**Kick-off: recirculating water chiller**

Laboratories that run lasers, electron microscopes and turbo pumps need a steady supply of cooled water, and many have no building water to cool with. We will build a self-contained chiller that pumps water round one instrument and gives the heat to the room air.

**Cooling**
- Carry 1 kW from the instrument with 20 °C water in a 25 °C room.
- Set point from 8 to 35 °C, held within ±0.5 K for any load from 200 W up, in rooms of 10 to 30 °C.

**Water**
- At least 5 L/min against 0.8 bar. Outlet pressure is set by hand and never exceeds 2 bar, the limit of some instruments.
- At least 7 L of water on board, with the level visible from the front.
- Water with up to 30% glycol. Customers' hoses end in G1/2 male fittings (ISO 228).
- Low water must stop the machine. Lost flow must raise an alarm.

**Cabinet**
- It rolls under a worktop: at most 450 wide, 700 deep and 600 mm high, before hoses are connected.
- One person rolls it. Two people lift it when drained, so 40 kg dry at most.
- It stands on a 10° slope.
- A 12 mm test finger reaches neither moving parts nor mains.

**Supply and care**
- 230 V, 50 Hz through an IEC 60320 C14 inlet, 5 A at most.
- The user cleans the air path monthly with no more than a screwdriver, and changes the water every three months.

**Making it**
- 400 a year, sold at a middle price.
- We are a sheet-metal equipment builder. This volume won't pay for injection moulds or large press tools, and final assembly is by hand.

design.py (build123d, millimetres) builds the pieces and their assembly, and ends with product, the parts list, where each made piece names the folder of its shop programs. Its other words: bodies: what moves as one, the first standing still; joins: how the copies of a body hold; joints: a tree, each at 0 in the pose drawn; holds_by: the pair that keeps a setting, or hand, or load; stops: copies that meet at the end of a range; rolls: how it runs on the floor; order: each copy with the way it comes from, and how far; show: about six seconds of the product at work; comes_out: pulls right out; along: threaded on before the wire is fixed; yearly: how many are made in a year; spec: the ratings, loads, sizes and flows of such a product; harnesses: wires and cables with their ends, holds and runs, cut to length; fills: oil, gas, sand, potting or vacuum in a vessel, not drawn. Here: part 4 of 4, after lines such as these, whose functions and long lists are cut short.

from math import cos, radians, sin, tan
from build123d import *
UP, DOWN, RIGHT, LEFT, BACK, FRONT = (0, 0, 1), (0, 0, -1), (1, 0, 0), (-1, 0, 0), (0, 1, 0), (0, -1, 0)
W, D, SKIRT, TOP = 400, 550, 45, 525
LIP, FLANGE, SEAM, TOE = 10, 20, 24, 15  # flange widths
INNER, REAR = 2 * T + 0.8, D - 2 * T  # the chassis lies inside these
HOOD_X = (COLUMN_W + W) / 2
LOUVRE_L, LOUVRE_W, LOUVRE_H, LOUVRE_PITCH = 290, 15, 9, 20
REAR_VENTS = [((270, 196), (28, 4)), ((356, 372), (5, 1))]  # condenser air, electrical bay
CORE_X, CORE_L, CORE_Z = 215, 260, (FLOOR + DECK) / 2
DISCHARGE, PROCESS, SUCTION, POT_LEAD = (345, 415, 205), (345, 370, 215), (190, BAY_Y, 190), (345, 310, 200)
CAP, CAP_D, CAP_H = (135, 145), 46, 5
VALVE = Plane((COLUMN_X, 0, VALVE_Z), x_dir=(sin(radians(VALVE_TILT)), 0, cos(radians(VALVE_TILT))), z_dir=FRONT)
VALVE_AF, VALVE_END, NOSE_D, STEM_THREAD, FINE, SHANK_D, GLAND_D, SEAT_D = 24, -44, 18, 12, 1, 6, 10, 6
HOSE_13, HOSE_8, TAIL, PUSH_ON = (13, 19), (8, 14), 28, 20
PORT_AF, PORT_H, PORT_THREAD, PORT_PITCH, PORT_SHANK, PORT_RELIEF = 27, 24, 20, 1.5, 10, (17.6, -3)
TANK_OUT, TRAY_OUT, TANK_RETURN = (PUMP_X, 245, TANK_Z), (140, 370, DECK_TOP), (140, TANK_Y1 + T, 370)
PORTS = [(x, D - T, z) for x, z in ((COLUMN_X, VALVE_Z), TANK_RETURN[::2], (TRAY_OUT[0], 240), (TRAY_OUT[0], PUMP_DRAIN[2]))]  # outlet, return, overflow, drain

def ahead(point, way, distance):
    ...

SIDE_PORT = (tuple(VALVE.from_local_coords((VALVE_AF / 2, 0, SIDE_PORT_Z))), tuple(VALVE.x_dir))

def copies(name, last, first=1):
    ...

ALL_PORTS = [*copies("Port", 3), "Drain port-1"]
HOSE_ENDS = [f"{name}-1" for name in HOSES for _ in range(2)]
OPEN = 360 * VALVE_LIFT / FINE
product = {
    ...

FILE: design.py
    "spec": {
        "size": [W, None, TOP + CAP_H], "grams": 38000, "volts": 230, "watts": 710, "range_c": [5, 40], "bar": 1.5, "meets": ["water"],
        "wetted": ["Tank shell-1", "Tank front-1", "Tank back-1", "Tank rim-1", "Tank lid-1", "Hatch-1", "Standpipe-1", "Vortex plate-1", "Evaporator-1", *copies("Coil stay", 2),
                   "Valve body-1", "Valve stem-1", *ALL_PORTS, "Fill neck-1", *copies("Large nipple", 2), *copies("Small nipple", 4), "Pump-1", "Water tee-1", "Flow meter-1",
                   *HOSE_ENDS[::2], "O-ring-1", "Probe-1", "Limit thermostat-1", "Float stem-1", "Float-1", "Drain plug-1", "Plug seal-1"],
        "flows": [
            {"of": "water", "bar": 1.5, "in": ahead(TANK_OUT, DOWN, 5), "out": ahead(PORTS[0], BACK, PORT_H - 2), "bore": 9},
            {"of": "water", "bar": 0.1, "in": ahead(PORTS[1], BACK, PORT_H - 2), "out": ahead(TANK_RETURN, FRONT, 1), "bore": 9},
            {"of": "water", "bar": 1.5, "in": VALVE.from_local_coords((0, 0, VALVE_END - TAIL + 2)), "out": ahead(*SIDE_PORT, TAIL - 2),
             "open": {"bypass": OPEN}, "shut": {"bypass": 0}},
            {"of": "R134a", "bar": 12, "in": DISCHARGE, "out": SUCTION},
            {"of": "air", "in": (HOOD_X, 2 * LOUVRE_H, CORE_Z), "out": (REAR_VENTS[0][0][0], REAR - LIP, CORE_Z)}],
        "loads": [{"in": "Valve body-1", "bar": 3}, {"in": "Discharge line-1", "bar": 25}, {"in": "Hairpin-1", "bar": 25}, {"in": "Evaporator-1", "bar": 16},
                  {"on": "Grip-1", "newtons": 220, "way": UP}],
        "mates": [[port, "G1/2", ahead(point, BACK, PORT_H), BACK] for port, point in zip(ALL_PORTS, PORTS)],
    },
}
